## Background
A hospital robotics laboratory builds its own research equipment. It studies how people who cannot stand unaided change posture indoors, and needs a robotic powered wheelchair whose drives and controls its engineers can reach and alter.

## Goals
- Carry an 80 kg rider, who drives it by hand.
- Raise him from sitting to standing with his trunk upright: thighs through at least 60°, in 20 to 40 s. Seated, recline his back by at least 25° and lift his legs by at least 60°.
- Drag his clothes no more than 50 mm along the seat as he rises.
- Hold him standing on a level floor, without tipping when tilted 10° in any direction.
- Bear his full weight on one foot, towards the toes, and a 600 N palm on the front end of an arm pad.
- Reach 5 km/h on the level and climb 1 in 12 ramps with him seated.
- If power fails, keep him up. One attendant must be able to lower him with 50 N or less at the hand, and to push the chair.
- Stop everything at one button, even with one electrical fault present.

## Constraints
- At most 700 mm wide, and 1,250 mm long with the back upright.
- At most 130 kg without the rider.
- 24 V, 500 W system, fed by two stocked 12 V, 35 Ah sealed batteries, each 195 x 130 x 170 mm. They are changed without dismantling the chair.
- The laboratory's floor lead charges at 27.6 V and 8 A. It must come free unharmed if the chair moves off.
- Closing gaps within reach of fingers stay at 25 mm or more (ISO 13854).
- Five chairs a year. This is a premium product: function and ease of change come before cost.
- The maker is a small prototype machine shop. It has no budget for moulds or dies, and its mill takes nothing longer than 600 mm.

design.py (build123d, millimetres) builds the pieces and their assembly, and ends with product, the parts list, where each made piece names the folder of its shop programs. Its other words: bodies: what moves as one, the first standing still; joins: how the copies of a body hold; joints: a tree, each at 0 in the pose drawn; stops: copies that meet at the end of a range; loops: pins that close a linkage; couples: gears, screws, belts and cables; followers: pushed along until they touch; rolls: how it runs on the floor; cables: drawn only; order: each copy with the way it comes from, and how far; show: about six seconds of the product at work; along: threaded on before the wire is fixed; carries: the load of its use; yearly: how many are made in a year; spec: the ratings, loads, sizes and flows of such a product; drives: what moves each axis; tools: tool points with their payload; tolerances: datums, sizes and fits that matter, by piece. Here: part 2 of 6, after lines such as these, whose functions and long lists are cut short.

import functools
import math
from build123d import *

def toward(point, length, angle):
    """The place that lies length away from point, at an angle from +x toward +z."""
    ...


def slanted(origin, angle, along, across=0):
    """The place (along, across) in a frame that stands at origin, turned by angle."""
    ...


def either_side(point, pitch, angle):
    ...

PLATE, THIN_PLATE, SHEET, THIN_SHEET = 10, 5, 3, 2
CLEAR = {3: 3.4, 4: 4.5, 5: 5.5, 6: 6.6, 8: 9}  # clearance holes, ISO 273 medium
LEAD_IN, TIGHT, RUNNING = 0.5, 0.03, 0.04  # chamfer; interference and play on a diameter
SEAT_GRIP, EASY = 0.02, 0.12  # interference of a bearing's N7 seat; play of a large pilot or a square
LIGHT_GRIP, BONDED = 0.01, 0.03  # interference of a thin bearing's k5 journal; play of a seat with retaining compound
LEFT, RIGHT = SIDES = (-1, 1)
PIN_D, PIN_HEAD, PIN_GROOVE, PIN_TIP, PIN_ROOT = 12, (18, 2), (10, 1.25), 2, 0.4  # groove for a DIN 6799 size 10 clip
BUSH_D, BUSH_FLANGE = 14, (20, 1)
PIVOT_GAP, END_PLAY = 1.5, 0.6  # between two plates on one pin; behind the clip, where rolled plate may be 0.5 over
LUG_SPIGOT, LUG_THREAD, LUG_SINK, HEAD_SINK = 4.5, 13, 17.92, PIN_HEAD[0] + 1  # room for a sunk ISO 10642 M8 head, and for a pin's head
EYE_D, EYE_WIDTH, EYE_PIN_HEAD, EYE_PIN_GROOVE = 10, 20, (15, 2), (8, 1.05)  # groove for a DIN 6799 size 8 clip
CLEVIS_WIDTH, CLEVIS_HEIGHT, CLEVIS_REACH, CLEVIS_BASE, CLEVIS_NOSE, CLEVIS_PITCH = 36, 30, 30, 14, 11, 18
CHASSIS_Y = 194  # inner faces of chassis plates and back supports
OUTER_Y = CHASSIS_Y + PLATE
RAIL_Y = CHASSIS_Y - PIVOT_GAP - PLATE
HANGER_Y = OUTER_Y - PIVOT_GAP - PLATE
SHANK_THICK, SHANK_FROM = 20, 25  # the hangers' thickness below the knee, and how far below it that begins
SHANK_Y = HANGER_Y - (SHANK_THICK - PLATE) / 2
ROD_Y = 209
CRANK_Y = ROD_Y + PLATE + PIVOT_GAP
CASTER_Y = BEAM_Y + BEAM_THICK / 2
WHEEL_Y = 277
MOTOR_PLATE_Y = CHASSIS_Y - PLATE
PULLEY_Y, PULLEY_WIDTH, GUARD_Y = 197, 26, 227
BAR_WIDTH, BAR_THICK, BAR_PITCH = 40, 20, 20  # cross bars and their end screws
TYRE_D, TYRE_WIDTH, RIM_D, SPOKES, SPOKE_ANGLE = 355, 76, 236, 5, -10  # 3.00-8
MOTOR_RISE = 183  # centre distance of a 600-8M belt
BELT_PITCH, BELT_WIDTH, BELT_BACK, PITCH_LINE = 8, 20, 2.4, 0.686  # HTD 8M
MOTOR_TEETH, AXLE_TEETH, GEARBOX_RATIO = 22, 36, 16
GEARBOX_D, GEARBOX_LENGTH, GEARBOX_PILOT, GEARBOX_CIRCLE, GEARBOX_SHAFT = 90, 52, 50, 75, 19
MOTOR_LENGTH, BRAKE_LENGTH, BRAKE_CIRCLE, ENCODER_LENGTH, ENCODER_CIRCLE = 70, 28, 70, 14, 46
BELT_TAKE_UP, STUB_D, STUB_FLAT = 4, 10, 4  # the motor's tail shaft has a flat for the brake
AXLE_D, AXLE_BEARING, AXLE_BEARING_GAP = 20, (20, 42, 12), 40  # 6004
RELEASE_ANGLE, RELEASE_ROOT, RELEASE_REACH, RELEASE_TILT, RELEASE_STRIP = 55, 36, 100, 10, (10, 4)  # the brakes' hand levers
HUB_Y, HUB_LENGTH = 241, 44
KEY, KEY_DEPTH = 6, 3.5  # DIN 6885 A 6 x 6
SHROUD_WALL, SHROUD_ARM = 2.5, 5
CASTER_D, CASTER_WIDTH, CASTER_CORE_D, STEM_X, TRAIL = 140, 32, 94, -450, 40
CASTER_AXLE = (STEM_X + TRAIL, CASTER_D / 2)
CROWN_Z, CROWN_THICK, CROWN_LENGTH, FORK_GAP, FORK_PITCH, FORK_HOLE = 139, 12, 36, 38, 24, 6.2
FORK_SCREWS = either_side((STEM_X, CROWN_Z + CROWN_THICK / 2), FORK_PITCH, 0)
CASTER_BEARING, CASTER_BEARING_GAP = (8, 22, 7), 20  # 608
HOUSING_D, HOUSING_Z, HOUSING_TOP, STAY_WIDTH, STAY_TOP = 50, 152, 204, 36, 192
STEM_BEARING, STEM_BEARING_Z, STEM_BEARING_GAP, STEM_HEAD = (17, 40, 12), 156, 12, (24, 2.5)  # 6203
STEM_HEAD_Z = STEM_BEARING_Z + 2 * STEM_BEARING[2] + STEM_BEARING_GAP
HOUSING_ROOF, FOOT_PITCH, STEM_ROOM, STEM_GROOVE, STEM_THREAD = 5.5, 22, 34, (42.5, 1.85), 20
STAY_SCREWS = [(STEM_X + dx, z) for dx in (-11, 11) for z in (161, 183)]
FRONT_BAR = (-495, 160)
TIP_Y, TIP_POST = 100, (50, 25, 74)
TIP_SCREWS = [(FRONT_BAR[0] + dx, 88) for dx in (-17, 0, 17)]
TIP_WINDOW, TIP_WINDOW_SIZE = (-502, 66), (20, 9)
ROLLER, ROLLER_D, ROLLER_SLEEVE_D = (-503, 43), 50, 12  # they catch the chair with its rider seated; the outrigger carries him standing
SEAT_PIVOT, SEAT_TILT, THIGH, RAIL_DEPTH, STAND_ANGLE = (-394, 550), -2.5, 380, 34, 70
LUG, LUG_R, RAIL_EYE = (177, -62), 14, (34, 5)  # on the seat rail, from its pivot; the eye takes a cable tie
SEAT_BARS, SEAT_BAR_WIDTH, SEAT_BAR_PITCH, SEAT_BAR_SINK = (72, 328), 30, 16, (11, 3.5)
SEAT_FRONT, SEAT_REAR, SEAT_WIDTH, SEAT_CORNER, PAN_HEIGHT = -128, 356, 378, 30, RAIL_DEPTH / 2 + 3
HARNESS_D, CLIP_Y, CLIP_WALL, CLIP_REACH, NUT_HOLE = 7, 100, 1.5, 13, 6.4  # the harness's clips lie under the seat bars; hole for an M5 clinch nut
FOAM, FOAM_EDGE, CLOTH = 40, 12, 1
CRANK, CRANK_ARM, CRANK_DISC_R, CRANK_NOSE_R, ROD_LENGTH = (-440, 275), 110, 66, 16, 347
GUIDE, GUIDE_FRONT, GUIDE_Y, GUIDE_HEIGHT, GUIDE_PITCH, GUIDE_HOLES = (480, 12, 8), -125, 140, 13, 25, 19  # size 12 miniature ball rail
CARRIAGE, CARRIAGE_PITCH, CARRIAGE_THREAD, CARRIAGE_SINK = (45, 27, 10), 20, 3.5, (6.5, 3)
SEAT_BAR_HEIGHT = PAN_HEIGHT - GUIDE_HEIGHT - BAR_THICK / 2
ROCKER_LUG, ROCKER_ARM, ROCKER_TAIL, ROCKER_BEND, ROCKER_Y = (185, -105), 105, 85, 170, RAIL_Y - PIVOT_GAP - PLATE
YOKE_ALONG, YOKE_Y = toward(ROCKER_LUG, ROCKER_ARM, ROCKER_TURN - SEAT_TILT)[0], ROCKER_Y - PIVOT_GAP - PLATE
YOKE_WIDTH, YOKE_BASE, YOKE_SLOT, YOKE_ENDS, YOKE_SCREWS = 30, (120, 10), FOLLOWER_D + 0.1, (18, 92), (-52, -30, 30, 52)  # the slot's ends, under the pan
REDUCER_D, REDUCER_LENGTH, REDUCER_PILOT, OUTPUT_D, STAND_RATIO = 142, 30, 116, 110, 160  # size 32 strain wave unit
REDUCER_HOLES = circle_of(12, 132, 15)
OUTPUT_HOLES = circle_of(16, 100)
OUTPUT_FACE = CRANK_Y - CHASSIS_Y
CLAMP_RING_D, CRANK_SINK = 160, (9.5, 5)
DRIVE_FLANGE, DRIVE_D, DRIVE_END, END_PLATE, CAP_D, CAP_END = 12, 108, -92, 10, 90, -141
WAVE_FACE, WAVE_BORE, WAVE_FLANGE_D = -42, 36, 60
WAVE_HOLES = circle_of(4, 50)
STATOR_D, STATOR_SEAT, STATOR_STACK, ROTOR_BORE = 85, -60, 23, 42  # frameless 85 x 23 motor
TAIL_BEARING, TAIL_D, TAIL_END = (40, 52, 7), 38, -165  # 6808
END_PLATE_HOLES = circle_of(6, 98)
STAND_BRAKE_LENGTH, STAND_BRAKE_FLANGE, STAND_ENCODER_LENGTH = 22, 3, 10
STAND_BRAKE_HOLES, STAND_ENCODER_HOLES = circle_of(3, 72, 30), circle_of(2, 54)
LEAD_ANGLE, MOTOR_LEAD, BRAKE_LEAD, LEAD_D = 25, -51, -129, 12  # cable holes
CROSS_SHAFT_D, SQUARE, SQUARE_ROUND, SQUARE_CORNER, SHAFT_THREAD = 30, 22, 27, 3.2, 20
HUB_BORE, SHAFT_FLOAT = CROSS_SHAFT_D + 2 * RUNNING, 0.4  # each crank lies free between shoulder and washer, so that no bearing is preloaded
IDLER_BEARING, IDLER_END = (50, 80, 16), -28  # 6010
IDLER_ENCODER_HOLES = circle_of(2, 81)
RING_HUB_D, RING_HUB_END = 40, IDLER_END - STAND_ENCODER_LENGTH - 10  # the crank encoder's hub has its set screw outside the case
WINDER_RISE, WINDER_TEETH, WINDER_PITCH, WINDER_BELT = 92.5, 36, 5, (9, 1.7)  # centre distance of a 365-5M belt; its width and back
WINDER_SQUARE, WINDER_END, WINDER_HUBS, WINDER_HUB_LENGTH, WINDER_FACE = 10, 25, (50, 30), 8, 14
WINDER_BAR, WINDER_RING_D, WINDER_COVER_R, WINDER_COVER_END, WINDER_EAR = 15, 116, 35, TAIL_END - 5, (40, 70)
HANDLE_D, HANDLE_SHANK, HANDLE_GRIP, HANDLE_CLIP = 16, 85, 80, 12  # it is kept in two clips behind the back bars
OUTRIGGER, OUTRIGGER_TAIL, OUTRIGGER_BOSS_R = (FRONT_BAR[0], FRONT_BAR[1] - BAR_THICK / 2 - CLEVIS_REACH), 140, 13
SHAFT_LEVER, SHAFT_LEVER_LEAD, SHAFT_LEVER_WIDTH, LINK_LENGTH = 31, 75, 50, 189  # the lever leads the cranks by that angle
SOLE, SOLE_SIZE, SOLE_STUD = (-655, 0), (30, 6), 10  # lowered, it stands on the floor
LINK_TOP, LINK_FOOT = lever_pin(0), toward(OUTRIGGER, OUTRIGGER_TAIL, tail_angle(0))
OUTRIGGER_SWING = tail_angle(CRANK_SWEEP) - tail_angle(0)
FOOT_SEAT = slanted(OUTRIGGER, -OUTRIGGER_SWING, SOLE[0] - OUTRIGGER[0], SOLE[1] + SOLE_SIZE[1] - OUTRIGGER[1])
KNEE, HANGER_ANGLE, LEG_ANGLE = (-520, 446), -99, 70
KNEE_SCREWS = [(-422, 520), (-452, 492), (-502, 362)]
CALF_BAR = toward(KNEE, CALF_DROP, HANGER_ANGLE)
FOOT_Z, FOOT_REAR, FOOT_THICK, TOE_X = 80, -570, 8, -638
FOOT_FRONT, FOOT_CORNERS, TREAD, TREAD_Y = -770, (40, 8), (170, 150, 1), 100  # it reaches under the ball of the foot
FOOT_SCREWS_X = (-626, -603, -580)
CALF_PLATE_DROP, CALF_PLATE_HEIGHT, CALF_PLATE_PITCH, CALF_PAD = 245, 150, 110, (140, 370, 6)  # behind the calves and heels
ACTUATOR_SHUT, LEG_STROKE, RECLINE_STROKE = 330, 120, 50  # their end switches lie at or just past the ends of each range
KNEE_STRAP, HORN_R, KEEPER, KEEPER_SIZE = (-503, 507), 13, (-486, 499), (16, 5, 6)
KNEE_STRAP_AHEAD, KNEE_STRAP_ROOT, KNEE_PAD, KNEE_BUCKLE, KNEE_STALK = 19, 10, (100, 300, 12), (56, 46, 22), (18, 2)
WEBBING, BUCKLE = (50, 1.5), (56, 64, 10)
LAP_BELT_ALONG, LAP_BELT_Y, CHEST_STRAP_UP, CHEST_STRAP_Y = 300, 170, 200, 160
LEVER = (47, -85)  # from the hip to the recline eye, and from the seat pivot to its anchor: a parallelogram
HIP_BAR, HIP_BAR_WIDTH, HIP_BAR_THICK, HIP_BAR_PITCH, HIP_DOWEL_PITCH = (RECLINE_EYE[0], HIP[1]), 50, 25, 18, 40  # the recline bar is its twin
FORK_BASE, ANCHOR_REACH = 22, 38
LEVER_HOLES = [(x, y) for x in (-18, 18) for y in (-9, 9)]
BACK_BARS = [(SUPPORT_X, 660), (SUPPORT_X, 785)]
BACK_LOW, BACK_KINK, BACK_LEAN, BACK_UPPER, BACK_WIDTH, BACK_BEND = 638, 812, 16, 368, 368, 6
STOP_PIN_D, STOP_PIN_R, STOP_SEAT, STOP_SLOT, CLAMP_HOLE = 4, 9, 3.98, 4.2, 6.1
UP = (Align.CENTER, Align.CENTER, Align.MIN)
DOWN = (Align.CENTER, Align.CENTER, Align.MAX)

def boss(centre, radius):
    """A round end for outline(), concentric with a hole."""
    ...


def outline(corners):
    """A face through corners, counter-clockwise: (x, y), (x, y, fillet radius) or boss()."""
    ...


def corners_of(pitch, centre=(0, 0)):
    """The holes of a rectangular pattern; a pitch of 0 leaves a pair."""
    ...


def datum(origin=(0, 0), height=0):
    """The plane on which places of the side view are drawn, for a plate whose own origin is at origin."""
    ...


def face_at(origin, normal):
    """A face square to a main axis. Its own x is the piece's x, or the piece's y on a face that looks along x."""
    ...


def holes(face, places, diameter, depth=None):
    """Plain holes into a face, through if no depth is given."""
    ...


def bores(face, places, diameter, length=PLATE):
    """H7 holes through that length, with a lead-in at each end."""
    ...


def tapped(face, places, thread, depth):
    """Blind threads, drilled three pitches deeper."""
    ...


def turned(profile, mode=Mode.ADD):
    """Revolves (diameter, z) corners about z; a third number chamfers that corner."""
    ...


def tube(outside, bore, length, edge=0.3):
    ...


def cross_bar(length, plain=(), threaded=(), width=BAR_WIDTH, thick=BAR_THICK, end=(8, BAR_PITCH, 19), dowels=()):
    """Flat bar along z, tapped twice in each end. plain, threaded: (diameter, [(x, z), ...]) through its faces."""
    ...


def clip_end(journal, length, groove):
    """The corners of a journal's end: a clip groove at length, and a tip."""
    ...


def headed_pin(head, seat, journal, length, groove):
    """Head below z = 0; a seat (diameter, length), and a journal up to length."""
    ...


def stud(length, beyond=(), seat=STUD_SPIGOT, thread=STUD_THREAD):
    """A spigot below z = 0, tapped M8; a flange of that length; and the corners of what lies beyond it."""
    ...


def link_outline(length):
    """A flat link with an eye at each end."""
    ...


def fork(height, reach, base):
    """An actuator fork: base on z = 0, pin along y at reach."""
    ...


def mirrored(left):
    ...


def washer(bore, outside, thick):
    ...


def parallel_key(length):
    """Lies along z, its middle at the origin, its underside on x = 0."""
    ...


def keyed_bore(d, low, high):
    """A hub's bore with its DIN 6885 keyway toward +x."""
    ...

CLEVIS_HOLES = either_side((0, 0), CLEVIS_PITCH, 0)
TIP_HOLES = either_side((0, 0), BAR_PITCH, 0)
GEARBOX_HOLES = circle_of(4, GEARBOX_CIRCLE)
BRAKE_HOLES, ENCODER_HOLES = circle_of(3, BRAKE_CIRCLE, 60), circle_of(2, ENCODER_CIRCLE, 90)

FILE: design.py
def tip_radius(teeth):
    return teeth * BELT_PITCH / math.pi / 2 - PITCH_LINE


def pulley(teeth, bore, flanged):
    with BuildPart() as wheel:
        with BuildSketch():
            Circle(tip_radius(teeth))
            with PolarLocations(tip_radius(teeth) - 0.8, teeth):
                Circle(2.6, mode=Mode.SUBTRACT)
        extrude(amount=PULLEY_WIDTH)
        if flanged:
            with Locations((0, 0, 0), (0, 0, PULLEY_WIDTH - 1.5)):
                Cylinder(tip_radius(teeth) + 3, 1.5, align=UP)
        keyed_bore(bore, 0, PULLEY_WIDTH)
    return wheel.part


def belt():
    """Its back only; the teeth are left off"""
    with BuildPart() as band:
        with BuildSketch():
            for back, mode in ((BELT_BACK, Mode.ADD), (0, Mode.SUBTRACT)):
                add(outline([boss((0, 0), tip_radius(AXLE_TEETH) + back), boss((0, MOTOR_RISE), tip_radius(MOTOR_TEETH) + back)]), mode=mode)
        extrude(amount=BELT_WIDTH)
    return band.part


# The gearmotor's parts share one frame: z runs outboard from the gearbox's mounting face.
MOTOR_BACK = -GEARBOX_LENGTH - MOTOR_LENGTH
BRAKE_BACK = MOTOR_BACK - BRAKE_LENGTH
RELEASE_Z = MOTOR_BACK - 16
OUTPUT_SHOULDER = PULLEY_Y - MOTOR_PLATE_Y
OUTPUT_END = OUTPUT_SHOULDER + PULLEY_WIDTH - 0.5


def gearbox():
    with BuildPart() as case:
        turned([(14, -GEARBOX_LENGTH), (GEARBOX_D, -GEARBOX_LENGTH, 1), (GEARBOX_D, 0, 1), (GEARBOX_PILOT, 0), (GEARBOX_PILOT, 4, LEAD_IN), (25.1, 4),
                (25.1, -14), (62, -14), (62, -46), (14, -46)])
        holes(Plane.XY, GEARBOX_HOLES, 6, 12)
    return case.part


def gearbox_output():
    with BuildPart() as carrier:
        turned([(13, -45.8), (61, -45.8), (61, -14.2), (25, -14.2), (25, OUTPUT_SHOULDER), (GEARBOX_SHAFT, OUTPUT_SHOULDER),
                (GEARBOX_SHAFT, OUTPUT_END, LEAD_IN), (6, OUTPUT_END), (6, OUTPUT_END - 16), (0, OUTPUT_END - 16), (0, -24), (13, -24)])
        with Locations((GEARBOX_SHAFT / 2 - KEY_DEPTH, 0, OUTPUT_SHOULDER + PULLEY_WIDTH / 2)):
            add(parallel_key(20))
    return carrier.part


def wheel_stator():
    with BuildPart() as stator:
        turned([(10.1, MOTOR_BACK), (GEARBOX_D, MOTOR_BACK, 2), (GEARBOX_D, -GEARBOX_LENGTH, 1), (12.1, -GEARBOX_LENGTH), (12.1, -59.8), (53, -59.8),
                (53, MOTOR_BACK + 9.8), (10.1, MOTOR_BACK + 9.8)])
        holes(face_at((0, 0, MOTOR_BACK), (0, 0, -1)), BRAKE_HOLES, 4, 10)
        with Locations(Location((0, 0, -85), (0, 0, 180))), Locations((GEARBOX_D / 2, 0)):
            Box(16, 24, 24)  # lead outlet
    return stator.part


def wheel_rotor():
    with BuildPart() as rotor:
        turned([(0, BRAKE_BACK - 9), (STUB_D, BRAKE_BACK - 9), (STUB_D, MOTOR_BACK + 10), (52, MOTOR_BACK + 10), (52, -60), (12, -60), (12, -25), (0, -25)])
        with Locations((STUB_FLAT, 0, MOTOR_BACK)):
            Box(STUB_D, STUB_D, MOTOR_LENGTH, align=(Align.MIN, Align.CENTER, Align.MAX), mode=Mode.SUBTRACT)
    return rotor.part


def stub_disc(outside, thick):
    """A brake or encoder disc whose hub fits the flat of the motor's tail shaft."""
    with BuildPart() as disc:
        add(washer(STUB_D + RUNNING, outside, thick))
        with Locations((STUB_FLAT + RUNNING / 2, 0)):
            Box(STUB_D / 2, STUB_D, thick, align=(Align.MIN, Align.CENTER, Align.MIN))
    return disc.part


def wheel_brake():
    """Magnet, springs and armature, with the release lever's catch and switch."""
    with BuildPart() as brake:
        turned([(14, BRAKE_BACK), (82, BRAKE_BACK, 1.5), (82, MOTOR_BACK), (60, MOTOR_BACK), (60, MOTOR_BACK - 7), (14, MOTOR_BACK - 7)])
        with Locations((RELEASE_ROOT, 0, RELEASE_Z)):
            Box(12, RELEASE_STRIP[0] + 0.2, RELEASE_STRIP[1] + 2, mode=Mode.SUBTRACT)
        holes(Plane.XY.offset(MOTOR_BACK), BRAKE_HOLES, CLEAR[4])
        holes(face_at((0, 0, BRAKE_BACK), (0, 0, -1)), ENCODER_HOLES, 3, 8)
    return brake.part


def release_lever():
    """Stands up ahead of the rear panel. Pushed inboard, it latches with the brake open, and the chair can be pushed but not driven."""
    with BuildPart() as lever:
        with Locations((RELEASE_ROOT - 4, 0, RELEASE_Z)):
            Box(RELEASE_REACH - RELEASE_ROOT, *RELEASE_STRIP, align=(Align.MIN, Align.CENTER, Align.CENTER))
        with Locations((RELEASE_REACH, 0, RELEASE_Z)):
            Sphere(10)
    return lever.part


def encoder_case(outside, room, bore, length, screws):
    """Lies on z = 0 and reaches down; its disc turns in the room."""
    with BuildPart() as case:
        turned([(bore, -length), (outside, -length, 1), (outside, 0), (room, 0), (room, 3 - length), (bore, 3 - length)])
        holes(Plane.XY, screws, CLEAR[3])
    return case.part


def wheel_rim():
    """Cast wheel for a 3.00-8 tyre; z runs outboard from its middle plane."""
    hub = HUB_Y - WHEEL_Y
    with BuildPart() as rim:
        lip = [(198, 22), (204, 27), (216, 28), (220, 31), (228, 32), (RIM_D, 30), (RIM_D, 27), (206, 24)]  # stepped, with a rolled bead
        turned(lip + [(d, -z) for d, z in lip[::-1]])
        with BuildSketch(Plane.XY.offset(6)):
            Circle(100)
            Circle(25, mode=Mode.SUBTRACT)
            with PolarLocations(0, SPOKES, 180 / SPOKES):
                add(outline([(26, 0, 8), (86, -44, 7), (102, 0, 90), (86, 44, 7)]), mode=Mode.SUBTRACT)
        extrude(amount=15)
        with BuildSketch(Plane.XY.offset(21)):  # a flute along each spoke
            with PolarLocations(65, SPOKES):
                SlotOverall(56, 10)
        extrude(amount=-3, mode=Mode.SUBTRACT)
        turned([(0, hub), (44, hub, 1), (56, 0), (60, 6), (60, 27, 3), (40, 27, 1), (40, hub + HUB_LENGTH), (0, hub + HUB_LENGTH)])
        keyed_bore(AXLE_D, hub, hub + HUB_LENGTH)
    return rim.part


def wheel_tyre():
    r, half, bead = TYRE_D / 2, TYRE_WIDTH / 2, RIM_D / 2
    with BuildPart() as tyre:
        with BuildSketch(Plane.XZ):
            add(outline([(103, -24), (bead, -27), (bead + 1, -30), (138, -half, 30), (r, -half, 30), (r, half, 30), (138, half, 30), (bead + 1, 30), (bead, 27), (103, 24)]))
            with Locations((r, -6), (r, 6), (r - 2, -18), (r - 2, 18)):
                Rectangle(5, 2.5, mode=Mode.SUBTRACT)
        revolve(axis=Axis.Z)
    return tyre.part


# ================================================================ casters
def make_caster_housing():
    """Stands on z = 0 about the stem; its stay reaches along +y to the chassis plate. Groove for a DIN 472 ring 40 x 1.75."""
    reach, seat, top = CASTER_Y - OUTER_Y, STEM_BEARING[1] - SEAT_GRIP, HOUSING_TOP - HOUSING_Z
    groove = STEM_BEARING_Z - HOUSING_Z - 0.1
    with BuildPart() as housing:
        with BuildSketch() as plan:
            Circle(HOUSING_D / 2)
            Rectangle(STAY_WIDTH, reach, align=(Align.CENTER, Align.MIN))
            fillet(plan.vertices().filter_by(lambda v: 0 < v.Y < reach), 12)
        extrude(amount=top)
        with Locations((0, HOUSING_D / 2, STAY_TOP - HOUSING_Z)):
            Box(HOUSING_D, reach, top, align=(Align.CENTER, Align.MIN, Align.MIN), mode=Mode.SUBTRACT)
        turned([(0, 0), (seat + 1, 0), (seat, LEAD_IN), (seat, groove - STEM_GROOVE[1]), (STEM_GROOVE[0], groove - STEM_GROOVE[1]), (STEM_GROOVE[0], groove),
                (seat, groove), (seat, STEM_HEAD_Z - HOUSING_Z), (STEM_ROOM, STEM_HEAD_Z - HOUSING_Z), (STEM_ROOM, top - HOUSING_ROOF), (0, top - HOUSING_ROOF)], Mode.SUBTRACT)
        holes(Plane.XY.offset(top), either_side((0, 0), FOOT_PITCH, 0), CLEAR[6], HOUSING_ROOF)
        tapped(face_at((0, reach, 0), (0, 1, 0)), [(x - STEM_X, HOUSING_Z - z) for x, z in STAY_SCREWS], 6, 17)
    return housing.part


def make_caster_stem():
    """Its head lies on the upper bearing. A screw from below clamps crown, collar, inner rings and spacer against it."""
    d, head = STEM_BEARING[0], STEM_HEAD_Z - CROWN_Z
    with BuildPart() as stem:
        turned([(0, 0.5), (d - RUNNING, 0.5, LEAD_IN), (d - RUNNING, CROWN_THICK + 1), (d, CROWN_THICK + 2), (d, head), (STEM_HEAD[0], head),
                (STEM_HEAD[0], head + STEM_HEAD[1], 0.3), (0, head + STEM_HEAD[1])])
        tapped(face_at((0, 0, 0.5), (0, 0, -1)), [(0, 0)], 8, STEM_THREAD)
    return stem.part


def make_caster_crown():
    with BuildPart() as crown:
        add(cross_bar(FORK_GAP, width=CROWN_LENGTH, thick=CROWN_THICK, end=(6, FORK_PITCH, 12.5)))
        bores(Plane.XZ.offset(CROWN_THICK / 2), [(0, 0)], STEM_BEARING[0], CROWN_THICK)
    return crown.part


def make_fork_leg():
    top, front, rear = CROWN_Z + CROWN_THICK, STEM_X - CROWN_LENGTH / 2, STEM_X + CROWN_LENGTH / 2
    with BuildPart() as leg:
        with BuildSketch(datum(CASTER_AXLE)):
            add(outline([(front, top, 2), (front, 125, 40), (-455, 88, 40), boss(CASTER_AXLE, 16), (rear, 128, 30), (rear, top, 2)]))
        extrude(amount=THIN_PLATE)
        holes(datum(CASTER_AXLE, THIN_PLATE), [CASTER_AXLE], 8.2)
        holes(datum(CASTER_AXLE, THIN_PLATE), FORK_SCREWS, FORK_HOLE)
    return leg.part


def make_stem_collar():
    return tube(STEM_HEAD[0], STEM_BEARING[0] + 0.2, STEM_BEARING_Z - CROWN_Z - CROWN_THICK)


def make_stem_spacer():
    return tube(STEM_HEAD[0], STEM_BEARING[0] + 0.2, STEM_BEARING_GAP)


def make_hub_spacer():
    return tube(12, CASTER_BEARING[0] + 0.2, CASTER_BEARING_GAP)


def make_hub_collar():
    return tube(12, CASTER_BEARING[0] + 0.2, (FORK_GAP - CASTER_BEARING_GAP) / 2 - CASTER_BEARING[2])


def caster_core():
    seat, half = CASTER_BEARING[1] - SEAT_GRIP, CASTER_BEARING_GAP / 2
    side = [(19, half), (seat, half), (seat, 17), (34, 17, 1), (40, 7), (80, 7), (86, 14), (CASTER_CORE_D, 14)]
    with BuildPart() as core:
        turned(side + [(c[0], -c[1], *c[2:]) for c in side[::-1]])
    return core.part


def caster_tyre():
    r, core, half = CASTER_D / 2, CASTER_CORE_D / 2, CASTER_WIDTH / 2
    with BuildPart() as tyre:
        with BuildSketch(Plane.XZ):
            add(outline([(core, -14), (core + 4, -half, 5), (r, -half, 13), (r, half, 13), (core + 4, half, 5), (core, 14)]))
        revolve(axis=Axis.Z)
    return tyre.part


TIP_TOP = (FRONT_BAR[0], FRONT_BAR[1] - BAR_THICK / 2)


def make_anti_tip_post():
    """Hangs from the front bar; y is up, z across the chair."""
    with BuildPart() as block:
        Box(TIP_POST[0], TIP_POST[2], TIP_POST[1], align=(Align.CENTER, Align.MAX, Align.CENTER))
        holes(datum(TIP_TOP, TIP_POST[1] / 2), TIP_SCREWS, CLEAR[5])
        tapped(face_at((0, 0, 0), (0, 1, 0)), TIP_HOLES, 6, 17)
    return block.part


def make_anti_tip_cheek():
    front, rear = TIP_TOP[0] - TIP_POST[0] / 2, TIP_TOP[0] + TIP_POST[0] / 2
    with BuildPart() as cheek:
        with BuildSketch(datum(ROLLER)):
            add(outline([(front, 105, 6), (front, 62, 20), boss(ROLLER, 11), (rear, 70, 15), (rear, 122, 6)]))
            with Locations(TIP_WINDOW):
                SlotOverall(*TIP_WINDOW_SIZE, mode=Mode.SUBTRACT)
        extrude(amount=THIN_PLATE)
        holes(datum(ROLLER, THIN_PLATE), TIP_SCREWS, CLEAR[5])
        holes(datum(ROLLER, THIN_PLATE), [ROLLER], 8.2)
    return cheek.part


def make_anti_tip_roller():
    return tube(ROLLER_D, ROLLER_SLEEVE_D + 0.2, TIP_POST[1] - 1, 3)


def make_roller_sleeve():
    return tube(ROLLER_SLEEVE_D, 8.2, TIP_POST[1])


# ================================================================ stand drive: z runs outboard from the chassis plate's inner face
FLANGE_BACK = -REDUCER_LENGTH - DRIVE_FLANGE
END_BACK = DRIVE_END - END_PLATE
STAND_BRAKE_BACK = END_BACK - STAND_BRAKE_LENGTH
CAP_FACE = END_BACK - PLATE


def radial_hole(diameter, z):
    """A cable hole through one wall of the drive."""
    out_way = (*toward((0, 0), 1, LEAD_ANGLE), 0)
    holes(Plane(Vector(out_way) * DRIVE_D + Vector(0, 0, z), z_dir=out_way), [(0, 0)], diameter, DRIVE_D)


def reducer_case():
    """Flexspline, outer race of the crossed-roller bearing and seals."""
    with BuildPart() as case:
        turned([(REDUCER_D, -REDUCER_LENGTH, 1), (REDUCER_D, 0, 1), (REDUCER_PILOT - RUNNING, 0), (REDUCER_PILOT - RUNNING, 4, LEAD_IN), (OUTPUT_D + 0.1, 4),
                (OUTPUT_D + 0.1, -20), (84, -20), (84, -26), (45.1, -26), (45.1, -33), (OUTPUT_D - RUNNING, -33, LEAD_IN), (OUTPUT_D - RUNNING, -REDUCER_LENGTH)])
        holes(Plane.XY, REDUCER_HOLES, CLEAR[5])
    return case.part


def reducer_output():
    """Circular spline, inner race and output flange."""
    with BuildPart() as output:
        turned([(OUTPUT_D, -19.9), (OUTPUT_D, OUTPUT_FACE, LEAD_IN), (HUB_BORE, OUTPUT_FACE), (HUB_BORE, 12), (45.1, 12), (45.1, 4.1), (81.1, 4.1), (81.1, -19.9)])
        holes(Plane.XY.offset(OUTPUT_FACE), OUTPUT_HOLES, 5, 12)
    return output.part


def wave_generator():
    with BuildPart() as generator:
        turned([(WAVE_BORE, WAVE_FACE), (WAVE_FLANGE_D, WAVE_FACE), (WAVE_FLANGE_D, -33.2), (45, -33.2), (45, -14), (81, -14), (81, 4), (45, 4), (45, 11), (WAVE_BORE, 11)])
        holes(Plane.XY.offset(-33.2), WAVE_HOLES, 4, 9)
    return generator.part


def make_motor_housing():
    with BuildPart() as housing:
        turned([(OUTPUT_D, -REDUCER_LENGTH, LEAD_IN), (REDUCER_D, -REDUCER_LENGTH, LEAD_IN), (REDUCER_D, FLANGE_BACK, 1), (DRIVE_D, FLANGE_BACK), (DRIVE_D, DRIVE_END, LEAD_IN),
                (STATOR_D, DRIVE_END, LEAD_IN), (STATOR_D, STATOR_SEAT), (81, STATOR_SEAT), (81, -33.5), (OUTPUT_D, -33.5)])
        holes(Plane.XY.offset(-REDUCER_LENGTH), REDUCER_HOLES, 5)
        tapped(face_at((0, 0, DRIVE_END), (0, 0, -1)), END_PLATE_HOLES, 4, 14)
        radial_hole(LEAD_D, MOTOR_LEAD)
    return housing.part


def stand_stator():
    back = STATOR_SEAT - STATOR_STACK
    with BuildPart() as stator:
        turned([(53, STATOR_SEAT), (55, STATOR_SEAT + 6), (78, STATOR_SEAT + 6, 2), (78, STATOR_SEAT), (STATOR_D - RUNNING, STATOR_SEAT), (STATOR_D - RUNNING, back),
                (78, back), (78, back - 6, 2), (55, back - 6), (53, back)])
    return stator.part


def make_rotor_shaft():
    """Hollow, piloted in the wave generator; carries magnet ring, 6808 bearing, brake disc, encoder ring and the winder's pulley."""
    seat, bore, journal = STATOR_SEAT + 1, CROSS_SHAFT_D + 2, TAIL_BEARING[0] + LIGHT_GRIP
    with BuildPart() as shaft:
        turned([(bore, WAVE_FACE + 3), (WAVE_BORE - RUNNING, WAVE_FACE + 3, LEAD_IN), (WAVE_BORE - RUNNING, WAVE_FACE), (WAVE_FLANGE_D, WAVE_FACE), (WAVE_FLANGE_D, WAVE_FACE - 5),
                (ROTOR_BORE + 0.8, WAVE_FACE - 5), (ROTOR_BORE + 0.8, seat), (ROTOR_BORE - RUNNING, seat), (ROTOR_BORE - RUNNING, DRIVE_END, 0.3), (journal, DRIVE_END),
                (journal, END_BACK + 2, LEAD_IN), (TAIL_D - RUNNING, END_BACK + 2), (TAIL_D - RUNNING, TAIL_END, LEAD_IN), (bore, TAIL_END)])
        holes(Plane.XY.offset(WAVE_FACE), WAVE_HOLES, CLEAR[4], 5)
    return shaft.part


def make_end_plate():
    """The bearing slides into its seat and is bonded where the reducer puts it, 0.5 off the floor."""
    seat, floor = TAIL_BEARING[1] + BONDED, DRIVE_END - TAIL_BEARING[2] - 0.5
    with BuildPart() as plate:
        turned([(seat, DRIVE_END + 2, LEAD_IN), (STATOR_D - RUNNING, DRIVE_END + 2, LEAD_IN), (STATOR_D - RUNNING, DRIVE_END), (DRIVE_D, DRIVE_END, LEAD_IN),
                (DRIVE_D, END_BACK, LEAD_IN), (48, END_BACK), (48, floor), (seat, floor)])
        holes(Plane.XY.offset(DRIVE_END), END_PLATE_HOLES, CLEAR[4])
        holes(Plane.XY.offset(DRIVE_END), STAND_BRAKE_HOLES, 4)
    return plate.part


def stand_brake():
    """Its springs press the disc on a steel flange of its own."""
    face = END_BACK - STAND_BRAKE_FLANGE
    with BuildPart() as brake:
        turned([(42, STAND_BRAKE_BACK), (84, STAND_BRAKE_BACK, 1), (84, END_BACK), (42, END_BACK), (42, face), (64, face), (64, face - 7), (42, face - 7)])
        holes(Plane.XY.offset(END_BACK), STAND_BRAKE_HOLES, CLEAR[4])
        holes(face_at((0, 0, STAND_BRAKE_BACK), (0, 0, -1)), STAND_ENCODER_HOLES, 3, 8)
    return brake.part


def make_drive_cap():
    with BuildPart() as cap:
        turned([(CAP_D - 4, CAP_FACE), (DRIVE_D, CAP_FACE, LEAD_IN), (DRIVE_D, CAP_FACE - 3, LEAD_IN), (CAP_D, CAP_FACE - 3), (CAP_D, CAP_END, 1),
                (TAIL_D + 1, CAP_END), (TAIL_D + 1, CAP_END + 2), (CAP_D - 4, CAP_END + 2)])
        holes(Plane.XY.offset(CAP_FACE), END_PLATE_HOLES, CLEAR[4], 3)
        radial_hole(LEAD_D, BRAKE_LEAD)
    return cap.part


WINDER_AXIS = (0, WINDER_RISE)
WINDER_COVER_HOLES = [(side * WINDER_EAR[0], WINDER_EAR[1]) for side in SIDES]
WINDER_TIP_R = WINDER_TEETH * WINDER_PITCH / math.pi / 2 - 0.57
WINDER_SCREW_Z = TAIL_END + WINDER_FACE + WINDER_HUB_LENGTH / 2
WINDER_SHOULDERS = (END_BACK + BUSH_FLANGE[1] + SHAFT_FLOAT, -BUSH_FLANGE[1] - SHAFT_FLOAT)

def make_winder_bracket():
    """Lies between end plate and cap; its ear carries the winder's inner bush and closes the belt's cover."""
    with BuildPart() as bracket:
        with BuildSketch():
            add(outline([boss((0, 0), WINDER_RING_D / 2), boss(WINDER_COVER_HOLES[1], 8), boss(WINDER_AXIS, WINDER_COVER_R), boss(WINDER_COVER_HOLES[0], 8)]))
            Circle(CAP_D / 2 - 2, mode=Mode.SUBTRACT)
        extrude(amount=PLATE)
        bores(Plane.XY.offset(PLATE), [WINDER_AXIS], BUSH_D)
        holes(Plane.XY.offset(PLATE), END_PLATE_HOLES + WINDER_COVER_HOLES, CLEAR[4])
    return bracket.part


def make_winder_shaft():
    """Runs between the flanges of two bushes; a square for the handle, and a flat for the pulley's screw."""
    d, (back, front), flat = PIN_D - RUNNING, WINDER_SHOULDERS, (WINDER_SQUARE - EASY) / 2
    with BuildPart() as shaft:
        turned([(0, TAIL_END), (d, TAIL_END, LEAD_IN), (d, back), (WINDER_BAR, back, 0.3), (WINDER_BAR, front, 0.3), (d, front), (d, WINDER_END, LEAD_IN), (0, WINDER_END)])
        with BuildSketch(Plane.XY.offset(WINDER_END)):
            Circle(PIN_D)
            Rectangle(2 * flat, 2 * flat, mode=Mode.SUBTRACT)
        extrude(amount=-WINDER_SQUARE, mode=Mode.SUBTRACT)
        with Locations((flat, 0, WINDER_SCREW_Z)):
            Box(PIN_D, PIN_D, WINDER_HUB_LENGTH, align=(Align.MIN, Align.CENTER, Align.CENTER), mode=Mode.SUBTRACT)
    return shaft.part


def winder_pulley(bore, hub):
    """Flanged, with a set screw's thread in its hub toward +x."""
    with BuildPart() as wheel:
        with BuildSketch(Plane.XY.offset(TAIL_END)):
            Circle(WINDER_TIP_R)
            with PolarLocations(WINDER_TIP_R - 0.5, WINDER_TEETH):
                Circle(1.6, mode=Mode.SUBTRACT)
        extrude(amount=WINDER_FACE)
        with Locations((0, 0, TAIL_END), (0, 0, TAIL_END + WINDER_FACE - 1)):
            Cylinder(WINDER_TIP_R + 2.5, 1, align=UP)
        with Locations((0, 0, WINDER_SCREW_Z)):
            Cylinder(hub / 2, WINDER_HUB_LENGTH)
        holes(Plane.XY.offset(WINDER_SCREW_Z), [(0, 0)], bore)
        holes(face_at((hub / 2, 0, WINDER_SCREW_Z), (1, 0, 0)), [(0, 0)], 4, hub / 2)
    return wheel.part


def winder_belt():
    """Its back only; the teeth are left off"""
    with BuildPart() as band:
        with BuildSketch(Plane.XY.offset(TAIL_END + WINDER_FACE / 2)) as loop:
            for back, mode in ((WINDER_BELT[1], Mode.ADD), (0, Mode.SUBTRACT)):
                add(outline([boss(centre, WINDER_TIP_R + back) for centre in ((0, 0), WINDER_AXIS)]), mode=mode)
        extrude(loop.sketch, WINDER_BELT[0] / 2, both=True)
    return band.part


def make_winder_cover():
    """Shuts in the belt; it stands on the bracket and fits round the drive's cap."""
    with BuildPart() as cover:
        for wall, mode in ((0, Mode.ADD), (SHROUD_WALL, Mode.SUBTRACT)):
            with BuildSketch(Plane.XY.offset(CAP_FACE)) as plan:
                add(outline([boss(centre, WINDER_COVER_R - wall) for centre in ((0, 0), WINDER_AXIS)]))
            extrude(plan.sketch, WINDER_COVER_END + wall - CAP_FACE, mode=mode)
        with Locations(Plane.XY.offset(CAP_FACE)), Locations(*WINDER_COVER_HOLES):
            Cylinder(7, 14, align=DOWN)
        holes(Plane.XY.offset(CAP_FACE), WINDER_COVER_HOLES, 5, 11)  # for M4 inserts
        for d, depth in ((DRIVE_D + 1, 8), (CAP_D + 1, CAP_FACE - CAP_END + 0.5), (CROSS_SHAFT_D + 2, None)):
            holes(Plane.XY.offset(CAP_FACE), [(0, 0)], d, depth)
    return cover.part


def winding_handle():
    """Its socket's mouth lies on z = 0; its arm points to +x."""
    throw = BACK_BARS[1][1] - BACK_BARS[0][1]
    with BuildPart() as handle:
        Cylinder(HANDLE_D / 2, HANDLE_SHANK, align=UP)
        with BuildSketch(Plane.XY.offset(HANDLE_SHANK - 5)):
            with Locations((throw / 2, 0)):
                SlotCenterToCenter(throw, HANDLE_D + 4)
        extrude(amount=5)
        with Locations((throw, 0, HANDLE_SHANK)):
            Cylinder(HANDLE_D / 2, HANDLE_GRIP, align=UP)
        Box(WINDER_SQUARE, WINDER_SQUARE, WINDER_SQUARE + 2, align=UP, mode=Mode.SUBTRACT)
    return handle.part


def tool_clip():
    """Its base lies on z = 0; what it holds runs along y."""
    with BuildPart() as part:
        with BuildSketch(Plane.XZ) as section:
            for wall, mode in ((0.6, Mode.ADD), (0, Mode.SUBTRACT)):
                with Locations((0, HANDLE_CLIP)):
                    Circle(HANDLE_D / 2 + wall, mode=mode)
                with Locations((0, 0.6 - wall)):
                    Rectangle(HANDLE_D - 3 + 2 * wall, HANDLE_CLIP + HANDLE_D / 2 + 1, align=(Align.CENTER, Align.MIN), mode=mode)
        extrude(section.sketch, 6, both=True)
        holes(Plane.XY.offset(1), [(0, 0)], CLEAR[5], 1)
    return part.part


def make_idler_housing():
    seat, width = IDLER_BEARING[1] + BONDED, IDLER_BEARING[2]
    with BuildPart() as housing:
        turned([(seat, 4, LEAD_IN), (REDUCER_PILOT - EASY, 4, LEAD_IN), (REDUCER_PILOT - EASY, 0), (REDUCER_D, 0, LEAD_IN), (REDUCER_D, -DRIVE_FLANGE, 1),
                (92, -DRIVE_FLANGE), (92, IDLER_END, LEAD_IN), (72, IDLER_END), (72, -width - 0.5), (seat, -width - 0.5)])
        holes(Plane.XY, REDUCER_HOLES, 5)
        tapped(face_at((0, 0, IDLER_END), (0, 0, -1)), IDLER_ENCODER_HOLES, 3, 7.5)
    return housing.part


def make_idler_hub():
    """Has the reducer's output face, so that one crank serves both sides."""
    journal, width = IDLER_BEARING[0] + LIGHT_GRIP, IDLER_BEARING[2]
    with BuildPart() as hub:
        turned([(HUB_BORE, OUTPUT_FACE, LEAD_IN), (OUTPUT_D, OUTPUT_FACE, LEAD_IN), (OUTPUT_D, 14, LEAD_IN), (58, 14), (58, 0), (journal, 0),
                (journal, -width, LEAD_IN), (HUB_BORE, -width, LEAD_IN)])
        holes(Plane.XY.offset(OUTPUT_FACE), OUTPUT_HOLES, 5)
    return hub.part


RING_SCREW_Z = RING_HUB_END + 5


def crank_encoder_ring():
    """The hub reaches out through the case."""
    with BuildPart() as ring:
        turned([(HUB_BORE, IDLER_END - 1), (46, IDLER_END - 1), (46, IDLER_END - 6), (RING_HUB_D, IDLER_END - 6), (RING_HUB_D, RING_HUB_END, LEAD_IN), (HUB_BORE, RING_HUB_END)])
        holes(face_at((-RING_HUB_D / 2, 0, RING_SCREW_Z), (-1, 0, 0)), [(0, 0)], 4, RING_HUB_D / 2)
    return ring.part


def make_clamp_ring():
    """Spreads the twelve screws and shields the output seal."""
    with BuildPart() as ring:
        with BuildSketch():
            Circle(CLAMP_RING_D / 2)
            Circle(OUTPUT_D / 2 + 1, mode=Mode.SUBTRACT)
        extrude(amount=THIN_PLATE)
        holes(Plane.XY.offset(THIN_PLATE), REDUCER_HOLES, CLEAR[5])
    return ring.part


def make_cross_shaft():
    """Ground bar, which keeps its skin between the two squares; the lever's bolt goes through its middle."""
    shoulder, end = CRANK_Y - SHAFT_FLOAT, CRANK_Y + PLATE + SHAFT_FLOAT
    half = [(0, end), (SQUARE_ROUND, end, LEAD_IN), (SQUARE_ROUND, shoulder), (CROSS_SHAFT_D, shoulder, LEAD_IN)]
    with BuildPart() as shaft:
        turned(half + [(c[0], -c[1], *c[2:]) for c in half[::-1]])
        for way in (-1, 1):
            face = face_at((0, 0, way * end), (0, 0, way))
            with BuildSketch(face):
                Circle(CROSS_SHAFT_D)
                Rectangle(SQUARE - EASY, SQUARE - EASY, mode=Mode.SUBTRACT)
            extrude(amount=shoulder - end, mode=Mode.SUBTRACT)
            tapped(face, [(0, 0)], 8, SHAFT_THREAD)
        holes(Plane((0, 0, 0), z_dir=(*toward((0, 0), 1, SHAFT_LEVER_LEAD + 90), 0)), [(0, 0)], CLAMP_HOLE)
    return shaft.part


def make_crank():
    """Symmetric about its arm, so that one counterbored plate serves left and right; its waist passes the caster housing."""
    with BuildPart() as crank:
        with BuildSketch():
            add(outline([boss((0, 0), CRANK_DISC_R), (CRANK_DISC_R, -CRANK_NOSE_R, 12), boss((CRANK_ARM, 0), CRANK_NOSE_R), (CRANK_DISC_R, CRANK_NOSE_R, 12)]))
            RectangleRounded(SQUARE, SQUARE, SQUARE_CORNER, mode=Mode.SUBTRACT)
        extrude(amount=PLATE)
        with Locations((0, 0, PLATE)), Locations(*OUTPUT_HOLES):
            CounterBoreHole(CLEAR[5] / 2, CRANK_SINK[0] / 2, CRANK_SINK[1])
        bores(Plane.XY.offset(PLATE), [(CRANK_ARM, 0)], PIN_D)
    return crank.part


def make_crank_stop():
    return stud(CRANK_Y + PLATE - OUTER_Y)


def make_push_rod():
    with BuildPart() as rod:
        extrude(link_outline(ROD_LENGTH), PLATE)
        bores(Plane.XY.offset(PLATE), [(0, 0), (ROD_LENGTH, 0)], BUSH_D)
    return rod.part


PIN_GRIP = 2 * PLATE + PIVOT_GAP + END_PLAY
LUG_FLANGE = ROD_Y - PIVOT_GAP - RAIL_Y - PLATE
LUG_PIN_GRIP = LUG_FLANGE + PIVOT_GAP + PLATE + END_PLAY
LINK_PIN_GRIP = EYE_WIDTH + PIVOT_GAP + PLATE + END_PLAY


def make_pivot_pin():
    return headed_pin(PIN_HEAD, (PIN_D + TIGHT, PLATE), PIN_D - RUNNING, PIN_GRIP, PIN_GROOVE)


def make_lug_pin():
    journal = PIN_D - RUNNING
    return stud(LUG_FLANGE, [(journal, LUG_FLANGE, PIN_ROOT), *clip_end(journal, LUG_PIN_GRIP, PIN_GROOVE)], LUG_SPIGOT, LUG_THREAD)


# ================================================================ outrigger
def on_sole(rearward, up=0):
    return slanted(FOOT_SEAT, -OUTRIGGER_SWING, rearward, up)


def make_outrigger():
    """Stowed, it lies 4 under the footplate."""
    half, toe, crook = SOLE_SIZE[0] / 2 + 1, SOLE_STUD + 2, (FOOT_REAR + 6, FOOT_Z - FOOT_THICK - 4, 20)
    with BuildPart() as arm:
        with BuildSketch(datum(OUTRIGGER)):
            add(outline([(*on_sole(-half), 2), on_sole(half), (-552, 38, 30), (-480, 92, 40), boss(LINK_FOOT, OUTRIGGER_BOSS_R), boss(OUTRIGGER, OUTRIGGER_BOSS_R),
                         crook, (*on_sole(half, toe), 10), (*on_sole(-half, toe), 4)]))
        extrude(amount=EYE_WIDTH)
        bores(datum(OUTRIGGER, EYE_WIDTH), [OUTRIGGER], EYE_D, EYE_WIDTH)
        bores(datum(OUTRIGGER, EYE_WIDTH), [LINK_FOOT], PIN_D, EYE_WIDTH)
        seat = Plane((FOOT_SEAT[0] - OUTRIGGER[0], FOOT_SEAT[1] - OUTRIGGER[1], EYE_WIDTH / 2), z_dir=(*toward((0, 0), 1, -90 - OUTRIGGER_SWING), 0))
        holes(seat, [(0, 0)], 6, toe)
    return arm.part


def rubber_foot():
    """Its M6 stud points to -z."""
    with BuildPart() as foot:
        turned([(0, -SOLE_STUD), (6, -SOLE_STUD, 0.6), (6, 0), (SOLE_SIZE[0], 0), (*SOLE_SIZE, 1.5), (0, SOLE_SIZE[1])])
    return foot.part


def make_shaft_lever():
    half = SHAFT_LEVER_WIDTH / 2
    with BuildPart() as lever:
        with BuildSketch():
            add(outline([(-half, -half, 15), (15, -half, 15), boss((SHAFT_LEVER, 0), OUTRIGGER_BOSS_R), (15, half, 15), (-half, half, 15)]))
        extrude(amount=EYE_WIDTH)
        bores(Plane.XY.offset(EYE_WIDTH), [(0, 0)], HUB_BORE, EYE_WIDTH)
        bores(Plane.XY.offset(EYE_WIDTH), [(SHAFT_LEVER, 0)], PIN_D, EYE_WIDTH)
        holes(Plane.XZ, [(0, EYE_WIDTH / 2)], CLAMP_HOLE)
    return lever.part


def make_outrigger_link():
    """Hooked, to pass round the cross shaft at dead centre."""
    ends, eye, throat, back = [(0, 0), (LINK_LENGTH, 0)], 14, 23, 45
    with BuildPart() as link:
        with BuildSketch():
            add(outline([boss(ends[0], eye), (eye, throat, 17), (55, throat, 60), boss(ends[1], eye), (65, back, 80), (-eye, back, 39)]))
        extrude(amount=PLATE)
        bores(Plane.XY.offset(PLATE), ends, BUSH_D)
    return link.part


def make_link_pin():
    return headed_pin(PIN_HEAD, (PIN_D + TIGHT, EYE_WIDTH), PIN_D - RUNNING, LINK_PIN_GRIP, PIN_GROOVE)


# ================================================================ actuators
def make_clevis():
    with BuildPart() as clevis:
        fork(CLEVIS_HEIGHT, CLEVIS_REACH, CLEVIS_BASE)
        holes(Plane.XY.offset(CLEVIS_BASE), CLEVIS_HOLES, 6, CLEVIS_BASE)
    return clevis.part


def recline_fork(reach):
    with BuildPart() as part:
        fork(HIP_BAR_WIDTH, reach, FORK_BASE)
        tapped(Plane.XY.reverse(), LEVER_HOLES, 6, 17)
    return part.part


def make_recline_lever():
    return recline_fork(-LEVER[1] - HIP_BAR_THICK / 2)


def make_recline_anchor():
    return recline_fork(ANCHOR_REACH)


def make_eye_pin():
    return headed_pin(EYE_PIN_HEAD, None, EYE_D - RUNNING, CLEVIS_WIDTH + END_PLAY, EYE_PIN_GROOVE)


ALONG_X = Plane.YZ
ACTUATOR_MOTOR = 42  # beside the tube


def actuator_case(stroke):
    """Rear eye at the origin, tube along +x, worm stage and motor on the +z side."""
    with BuildPart() as case:
        with BuildSketch():
            add(outline([boss((0, 0), 10), (30, -10), (30, 10)]))
        extrude(amount=EYE_WIDTH / 2, both=True)
        with BuildSketch(ALONG_X.offset(28)):
            with Locations((0, ACTUATOR_MOTOR / 2)):
                SlotCenterToCenter(ACTUATOR_MOTOR, 44, rotation=90)
        extrude(amount=36)
        with Locations(ALONG_X.offset(64)):
            Cylinder(17, 226, align=UP)
            with Locations((0, ACTUATOR_MOTOR)):
                Cylinder(20, 95, align=UP)
        holes(ALONG_X.offset(290), [(0, 0)], 20.1, 20)
        holes(ALONG_X.offset(270), [(0, 0)], 26.1, stroke + 20)
        holes(Plane.XY.offset(EYE_WIDTH / 2), [(0, 0)], EYE_D)
    return case.part


def actuator_rod(stroke):
    """Front eye at the origin; its nut stops at both ends of the tube."""
    length = ACTUATOR_SHUT - 270 + stroke + 20
    with BuildPart() as rod:
        with Locations(ALONG_X.offset(-length)):
            Cylinder(10, length + 10, align=UP)
            Cylinder(13, 20, align=UP)
        chamfer(rod.edges().sort_by(Axis.X)[-1], 2)
        holes(Plane.XY.offset(10), [(0, 0)], EYE_D)
    return rod.part


# ================================================================ leg support
def on_hanger(down, rearward):
    return slanted(KNEE, HANGER_ANGLE, down, rearward)


CALF_PLATE = on_hanger(CALF_PLATE_DROP, -10)
CALF_PLATE_HOLES = corners_of((CALF_PLATE_PITCH, 2 * HANGER_Y + PLATE))


def make_knee_bracket():
    with BuildPart() as bracket:
        with BuildSketch(datum(KNEE)):
            add(outline([boss(KNEE, 19), (-508, 424, 6), boss(KNEE_SCREWS[2], 8), (-493, 438, 22), (-398, 510, 40), boss(SEAT_PIVOT, 18)]))
        extrude(amount=PLATE)
        face = datum(KNEE, PLATE)
        bores(face, [KNEE], PIN_D)
        holes(face, [SEAT_PIVOT], PIN_HEAD[0] + 1)
        holes(face, KNEE_SCREWS, CLEAR[6])
    return bracket.part


def make_hanger():
    """Thick below the knee, where it bears the standing rider; its eye is thinned on both faces, so that one pattern serves both sides."""
    grow = HANGER_Y - SHANK_Y
    with BuildPart() as hanger:
        with BuildSketch(datum(KNEE, -grow)):
            add(outline([boss(KNEE, 14), (*on_hanger(35, -10), 40), (*on_hanger(335, -10), 12), (TOE_X, FOOT_Z + 17, 5), (TOE_X, FOOT_Z), (FOOT_REAR, FOOT_Z),
                         (*on_hanger(205, 5), 20), (*on_hanger(185, 12), 20), (*on_hanger(35, 12), 40)]))
        extrude(amount=SHANK_THICK)
        with Locations(*[Location((0, 0, z), (0, 0, HANGER_ANGLE)) for z in (-grow, PLATE)]):
            Box(2 * SHANK_FROM, 2 * SHANK_FROM, grow, align=UP, mode=Mode.SUBTRACT)
        bores(datum(KNEE, PLATE), [KNEE], BUSH_D)
        holes(datum(KNEE, PLATE + grow), either_side(CALF_BAR, BAR_PITCH, HANGER_ANGLE), CLEAR[8])
        tapped(face_at((-KNEE[0], FOOT_Z - KNEE[1], PLATE / 2), (0, -1, 0)), [(x, 0) for x in FOOT_SCREWS_X], 5, 12)
        for x, z in either_side(CALF_PLATE, CALF_PLATE_PITCH, HANGER_ANGLE):
            tapped(Plane((x - KNEE[0], z - KNEE[1], PLATE / 2), z_dir=(*toward((0, 0), 1, HANGER_ANGLE - 90), 0)), [(0, 0)], 5, 10.5)
    return hanger.part


def make_calf_bar():
    return cross_bar(2 * SHANK_Y, plain=[(CLEAR[6], CLEVIS_HOLES)])


FOOT_MIDDLE = ((FOOT_FRONT + FOOT_REAR) / 2, 0)
FOOT_HOLES = [(x, side * (HANGER_Y + PLATE / 2)) for side in SIDES for x in FOOT_SCREWS_X]


def make_footplate():
    """Bears the standing rider on one foot."""
    with BuildPart() as plate:
        with BuildSketch():
            add(slab_outline(FOOT_FRONT - FOOT_MIDDLE[0], FOOT_REAR - FOOT_MIDDLE[0], 2 * SHANK_Y + 2 * SHANK_THICK + 8, FOOT_CORNERS, 0))
        extrude(amount=FOOT_THICK)
        holes(datum(FOOT_MIDDLE, FOOT_THICK), FOOT_HOLES, CLEAR[5])
    return plate.part


def make_calf_plate():
    """Carries the raised legs, and keeps the heels on the footplate."""
    with BuildPart() as plate:
        with BuildSketch():
            RectangleRounded(CALF_PLATE_HEIGHT, 2 * SHANK_Y + 2 * SHANK_THICK + 4, 8)
        extrude(amount=SHEET)
        holes(Plane.XY.offset(SHEET), CALF_PLATE_HOLES, CLEAR[5])
    return plate.part


def flat_pad(length, width, thick, corner):
    with BuildPart() as pad:
        with BuildSketch():
            RectangleRounded(length, width, corner)
        extrude(amount=thick)
    return pad.part


def make_calf_pad():
    return flat_pad(*CALF_PAD, 15)


# ================================================================ straps
def buckled_band(half, top, low):
    """Webbing that is buckled and pulled short over a cushion; its two ends reach down to low."""
    width, thick = WEBBING
    with BuildSketch(Plane.YZ) as section:
        for grow, mode in ((thick, Mode.ADD), (0, Mode.SUBTRACT)):
            y, z, corner = half + grow, top + grow, FOAM_EDGE + grow
            add(outline([(-y, low), (y, low), (y, z, corner), (-y, z, corner)]), mode=mode)
    extrude(section.sketch, width / 2, both=True)
    with BuildSketch(Plane.XY.offset(top)) as buckle:
        RectangleRounded(*BUCKLE[:2], 6)
    extrude(buckle.sketch, BUCKLE[2], taper=10)


def screwed_band(half, top, board, screws_y):
    """A buckled band whose two end plates are screwed on behind the cushion's board."""
    width, thick = WEBBING
    with BuildPart() as band:
        buckled_band(half, top, -board - thick)
        with Locations(*[(0, side * (screws_y + half - 10) / 2, -board) for side in SIDES]):
            Box(width, half - screws_y + 10, thick, align=DOWN)
        holes(Plane.XY, [(0, side * screws_y) for side in SIDES], CLEAR[5], board + thick)
    return band.part


LAP_BELT_HOLES = [(LAP_BELT_ALONG, side * LAP_BELT_Y) for side in SIDES]
CHEST_STRAP_HOLES = [(CHEST_STRAP_UP, side * CHEST_STRAP_Y) for side in SIDES]


def lap_belt():
    """z = 0 is the pan's top face."""
    return screwed_band(SEAT_WIDTH / 2 + CLOTH, FOAM + CLOTH, THIN_PLATE, LAP_BELT_Y)


def chest_strap():
    """z = 0 is the back shell's front face."""
    return screwed_band(BACK_WIDTH / 2, FOAM + CLOTH, SHEET, CHEST_STRAP_Y)


def strap_fitting(eye, y):
    """A steel plate on the knee strap's end, lying from y toward -y."""
    (width, thick), root = WEBBING, KNEE_STRAP_ROOT
    with BuildPart() as fitting:
        with BuildSketch(Plane.XZ.offset(-y)):
            add(outline([(-root, -width / 2), boss(eye, 11), (-root, width / 2)]))
        extrude(amount=thick)
    return fitting.part


def knee_strap():
    """Parked and pulled short, in the chair's axes about the line of its anchors; its end plate lies on the left horn."""
    width, thick = WEBBING
    with BuildPart() as strap:
        with BuildSketch() as plan:
            for inset, mode in ((0, Mode.ADD), (thick, Mode.SUBTRACT)):
                front, left, right = inset - KNEE_STRAP_AHEAD, inset - CHASSIS_Y, CHASSIS_Y - KEEPER_SIZE[1] - inset
                add(outline([(front, left, 8 - inset), (-KNEE_STRAP_ROOT, left), (-KNEE_STRAP_ROOT, right), (front, right, 8 - inset)]), mode=mode)
        extrude(plan.sketch, width / 2, both=True)
        add(strap_fitting((0, 0), thick - CHASSIS_Y))
        holes(Plane.XZ.offset(CHASSIS_Y), [(0, 0)], CLEAR[6], thick)
        with BuildSketch(Plane.YZ.offset(-KNEE_STRAP_AHEAD)) as pad:
            RectangleRounded(KNEE_PAD[1], KNEE_PAD[0], 25)
        extrude(pad.sketch, KNEE_PAD[2] / 2, both=True)
    return strap.part


def strap_tongue():
    """Parked on the magnet."""
    return strap_fitting((KEEPER[0] - KNEE_STRAP[0], KEEPER[1] - KNEE_STRAP[1]), CHASSIS_Y - KEEPER_SIZE[1])


def knee_buckle():
    """Its stalk lies on z = 0 and points to -x; the tongue goes in at the front, beside the release button."""
    (length, width, thick), (reach, stalk) = KNEE_BUCKLE, KNEE_STALK
    with BuildPart() as buckle:
        extrude(outline([(-reach, -11), boss((0, 0), 11), (-reach, 11)]), stalk)
        with BuildSketch() as case:
            with Locations((-reach - length / 2, 0)):
                RectangleRounded(length, width, 8)
        extrude(case.sketch, thick)
        chamfer(buckle.faces().sort_by(Axis.Z)[-1].edges(), 3)
        with Locations((-reach - length, 0, 5)):
            Box(50, 24, 3, mode=Mode.SUBTRACT)
        with Locations((-reach - length, 0, 13)):
            Box(6, 26, 8)
        holes(Plane.XY.offset(stalk), [(0, 0)], CLEAR[6])
    return buckle.part


def pot_magnet():
    """Its M4 stud points to -z."""
    d, height, stud_length = KEEPER_SIZE
    with BuildPart() as magnet:
        turned([(0, -stud_length), (4, -stud_length, 0.4), (4, 0), (d, 0, 0.5), (d, height), (0, height)])
    return magnet.part


# ================================================================ seat: x runs rearward along the rail from the seat pivot
SEAT_BAR_SCREWS = [p for along in SEAT_BARS for p in either_side((along, SEAT_BAR_HEIGHT), SEAT_BAR_PITCH, 0)]
RAIL_HOLES = [(GUIDE_FRONT + GUIDE[0] / 2 + (k - (GUIDE_HOLES - 1) / 2) * GUIDE_PITCH, 0) for k in range(GUIDE_HOLES)]
GUIDE_SCREWS = [(along, side * GUIDE_Y) for side in SIDES for along, _ in RAIL_HOLES[::2]]
CARRIAGE_HOLES = corners_of((CARRIAGE_PITCH, CARRIAGE_PITCH))
YOKE_HOLES = [(YOKE_ALONG + x, YOKE_Y + PLATE / 2) for x in YOKE_SCREWS]


def seat_rail(*lug):
    """z runs outboard; lug: the corners of what hangs under it. Its screws are sunk, to pass the back support and the rocker."""
    half = RAIL_DEPTH / 2
    with BuildPart() as rail:
        extrude(outline([boss((0, 0), half), (LUG[0] - 52, -half, 25), *lug, boss((THIGH, 0), half)]), PLATE)
        face = Plane.XY.offset(PLATE)
        bores(face, [(0, 0), (THIGH, 0)], BUSH_D)
        bores(face, [LUG], PIN_D)
        holes(face, [RAIL_EYE], CLEAR[6])
        with Locations(Location(LUG, (180, 0, 0))):
            CounterSinkHole(PIN_D / 2, LUG_SINK / 2, counter_sink_angle=90)
        with Locations(face), Locations(*SEAT_BAR_SCREWS):
            CounterBoreHole(CLEAR[6] / 2, SEAT_BAR_SINK[0] / 2, SEAT_BAR_SINK[1])
    return rail.part


def sunk_seat(place):
    """A pin's seat through a plate on z = 0, with room for the pin's head in its top face."""
    holes(Plane.XY.offset(PLATE), [place], HEAD_SINK, PIN_HEAD[1])
    bores(Plane.XY.offset(PLATE - PIN_HEAD[1]), [place], PIN_D, PLATE - PIN_HEAD[1])


def make_left_seat_rail():
    return seat_rail(boss(LUG, LUG_R), (LUG[0] + 16, -RAIL_DEPTH / 2, 15))


def make_right_seat_rail():
    """Its lug goes on down to the rocker's pin."""
    with BuildPart() as rail:
        add(seat_rail((LUG[0] - LUG_R - 2, LUG[1], 30), boss(ROCKER_LUG, 16), (ROCKER_LUG[0] + 22, -RAIL_DEPTH / 2, 15)))
        sunk_seat(ROCKER_LUG)
    return mirrored(rail.part)


def make_seat_bar():
    """Carries two of the pan's carriages, screwed from below, and two harness clips."""
    screws = [(x, side * GUIDE_Y + y) for side in SIDES for x, y in CARRIAGE_HOLES]
    with BuildPart() as bar:
        add(cross_bar(2 * RAIL_Y, plain=[(CLEAR[3], screws)], threaded=[(5, [(0, side * CLIP_Y) for side in SIDES])], width=SEAT_BAR_WIDTH, end=(6, SEAT_BAR_PITCH, 17)))
        holes(Plane.XZ.offset(BAR_THICK / 2), screws, *CARRIAGE_SINK)
    return bar.part


def guide_section(play):
    """The ball rail, hanging from z = 0, seen along x."""
    with BuildSketch(Plane.YZ) as section:
        Rectangle(GUIDE[1] + 2 * play, GUIDE[2] + play, align=(Align.CENTER, Align.MAX))
        with Locations(*[(side * (GUIDE[1] / 2 + play), 2.5 - GUIDE[2]) for side in SIDES]):
            Rectangle(2, 2 - 2 * play, mode=Mode.SUBTRACT)
    return section.sketch


def guide_rail():
    with BuildPart() as rail:
        extrude(Pos(GUIDE_FRONT, 0) * guide_section(0), GUIDE[0], dir=(1, 0, 0))
        with Locations(face_at((0, 0, -GUIDE[2]), (0, 0, -1))), Locations(*RAIL_HOLES):
            CounterBoreHole(3.5 / 2, 3, 4.5)
    return rail.part
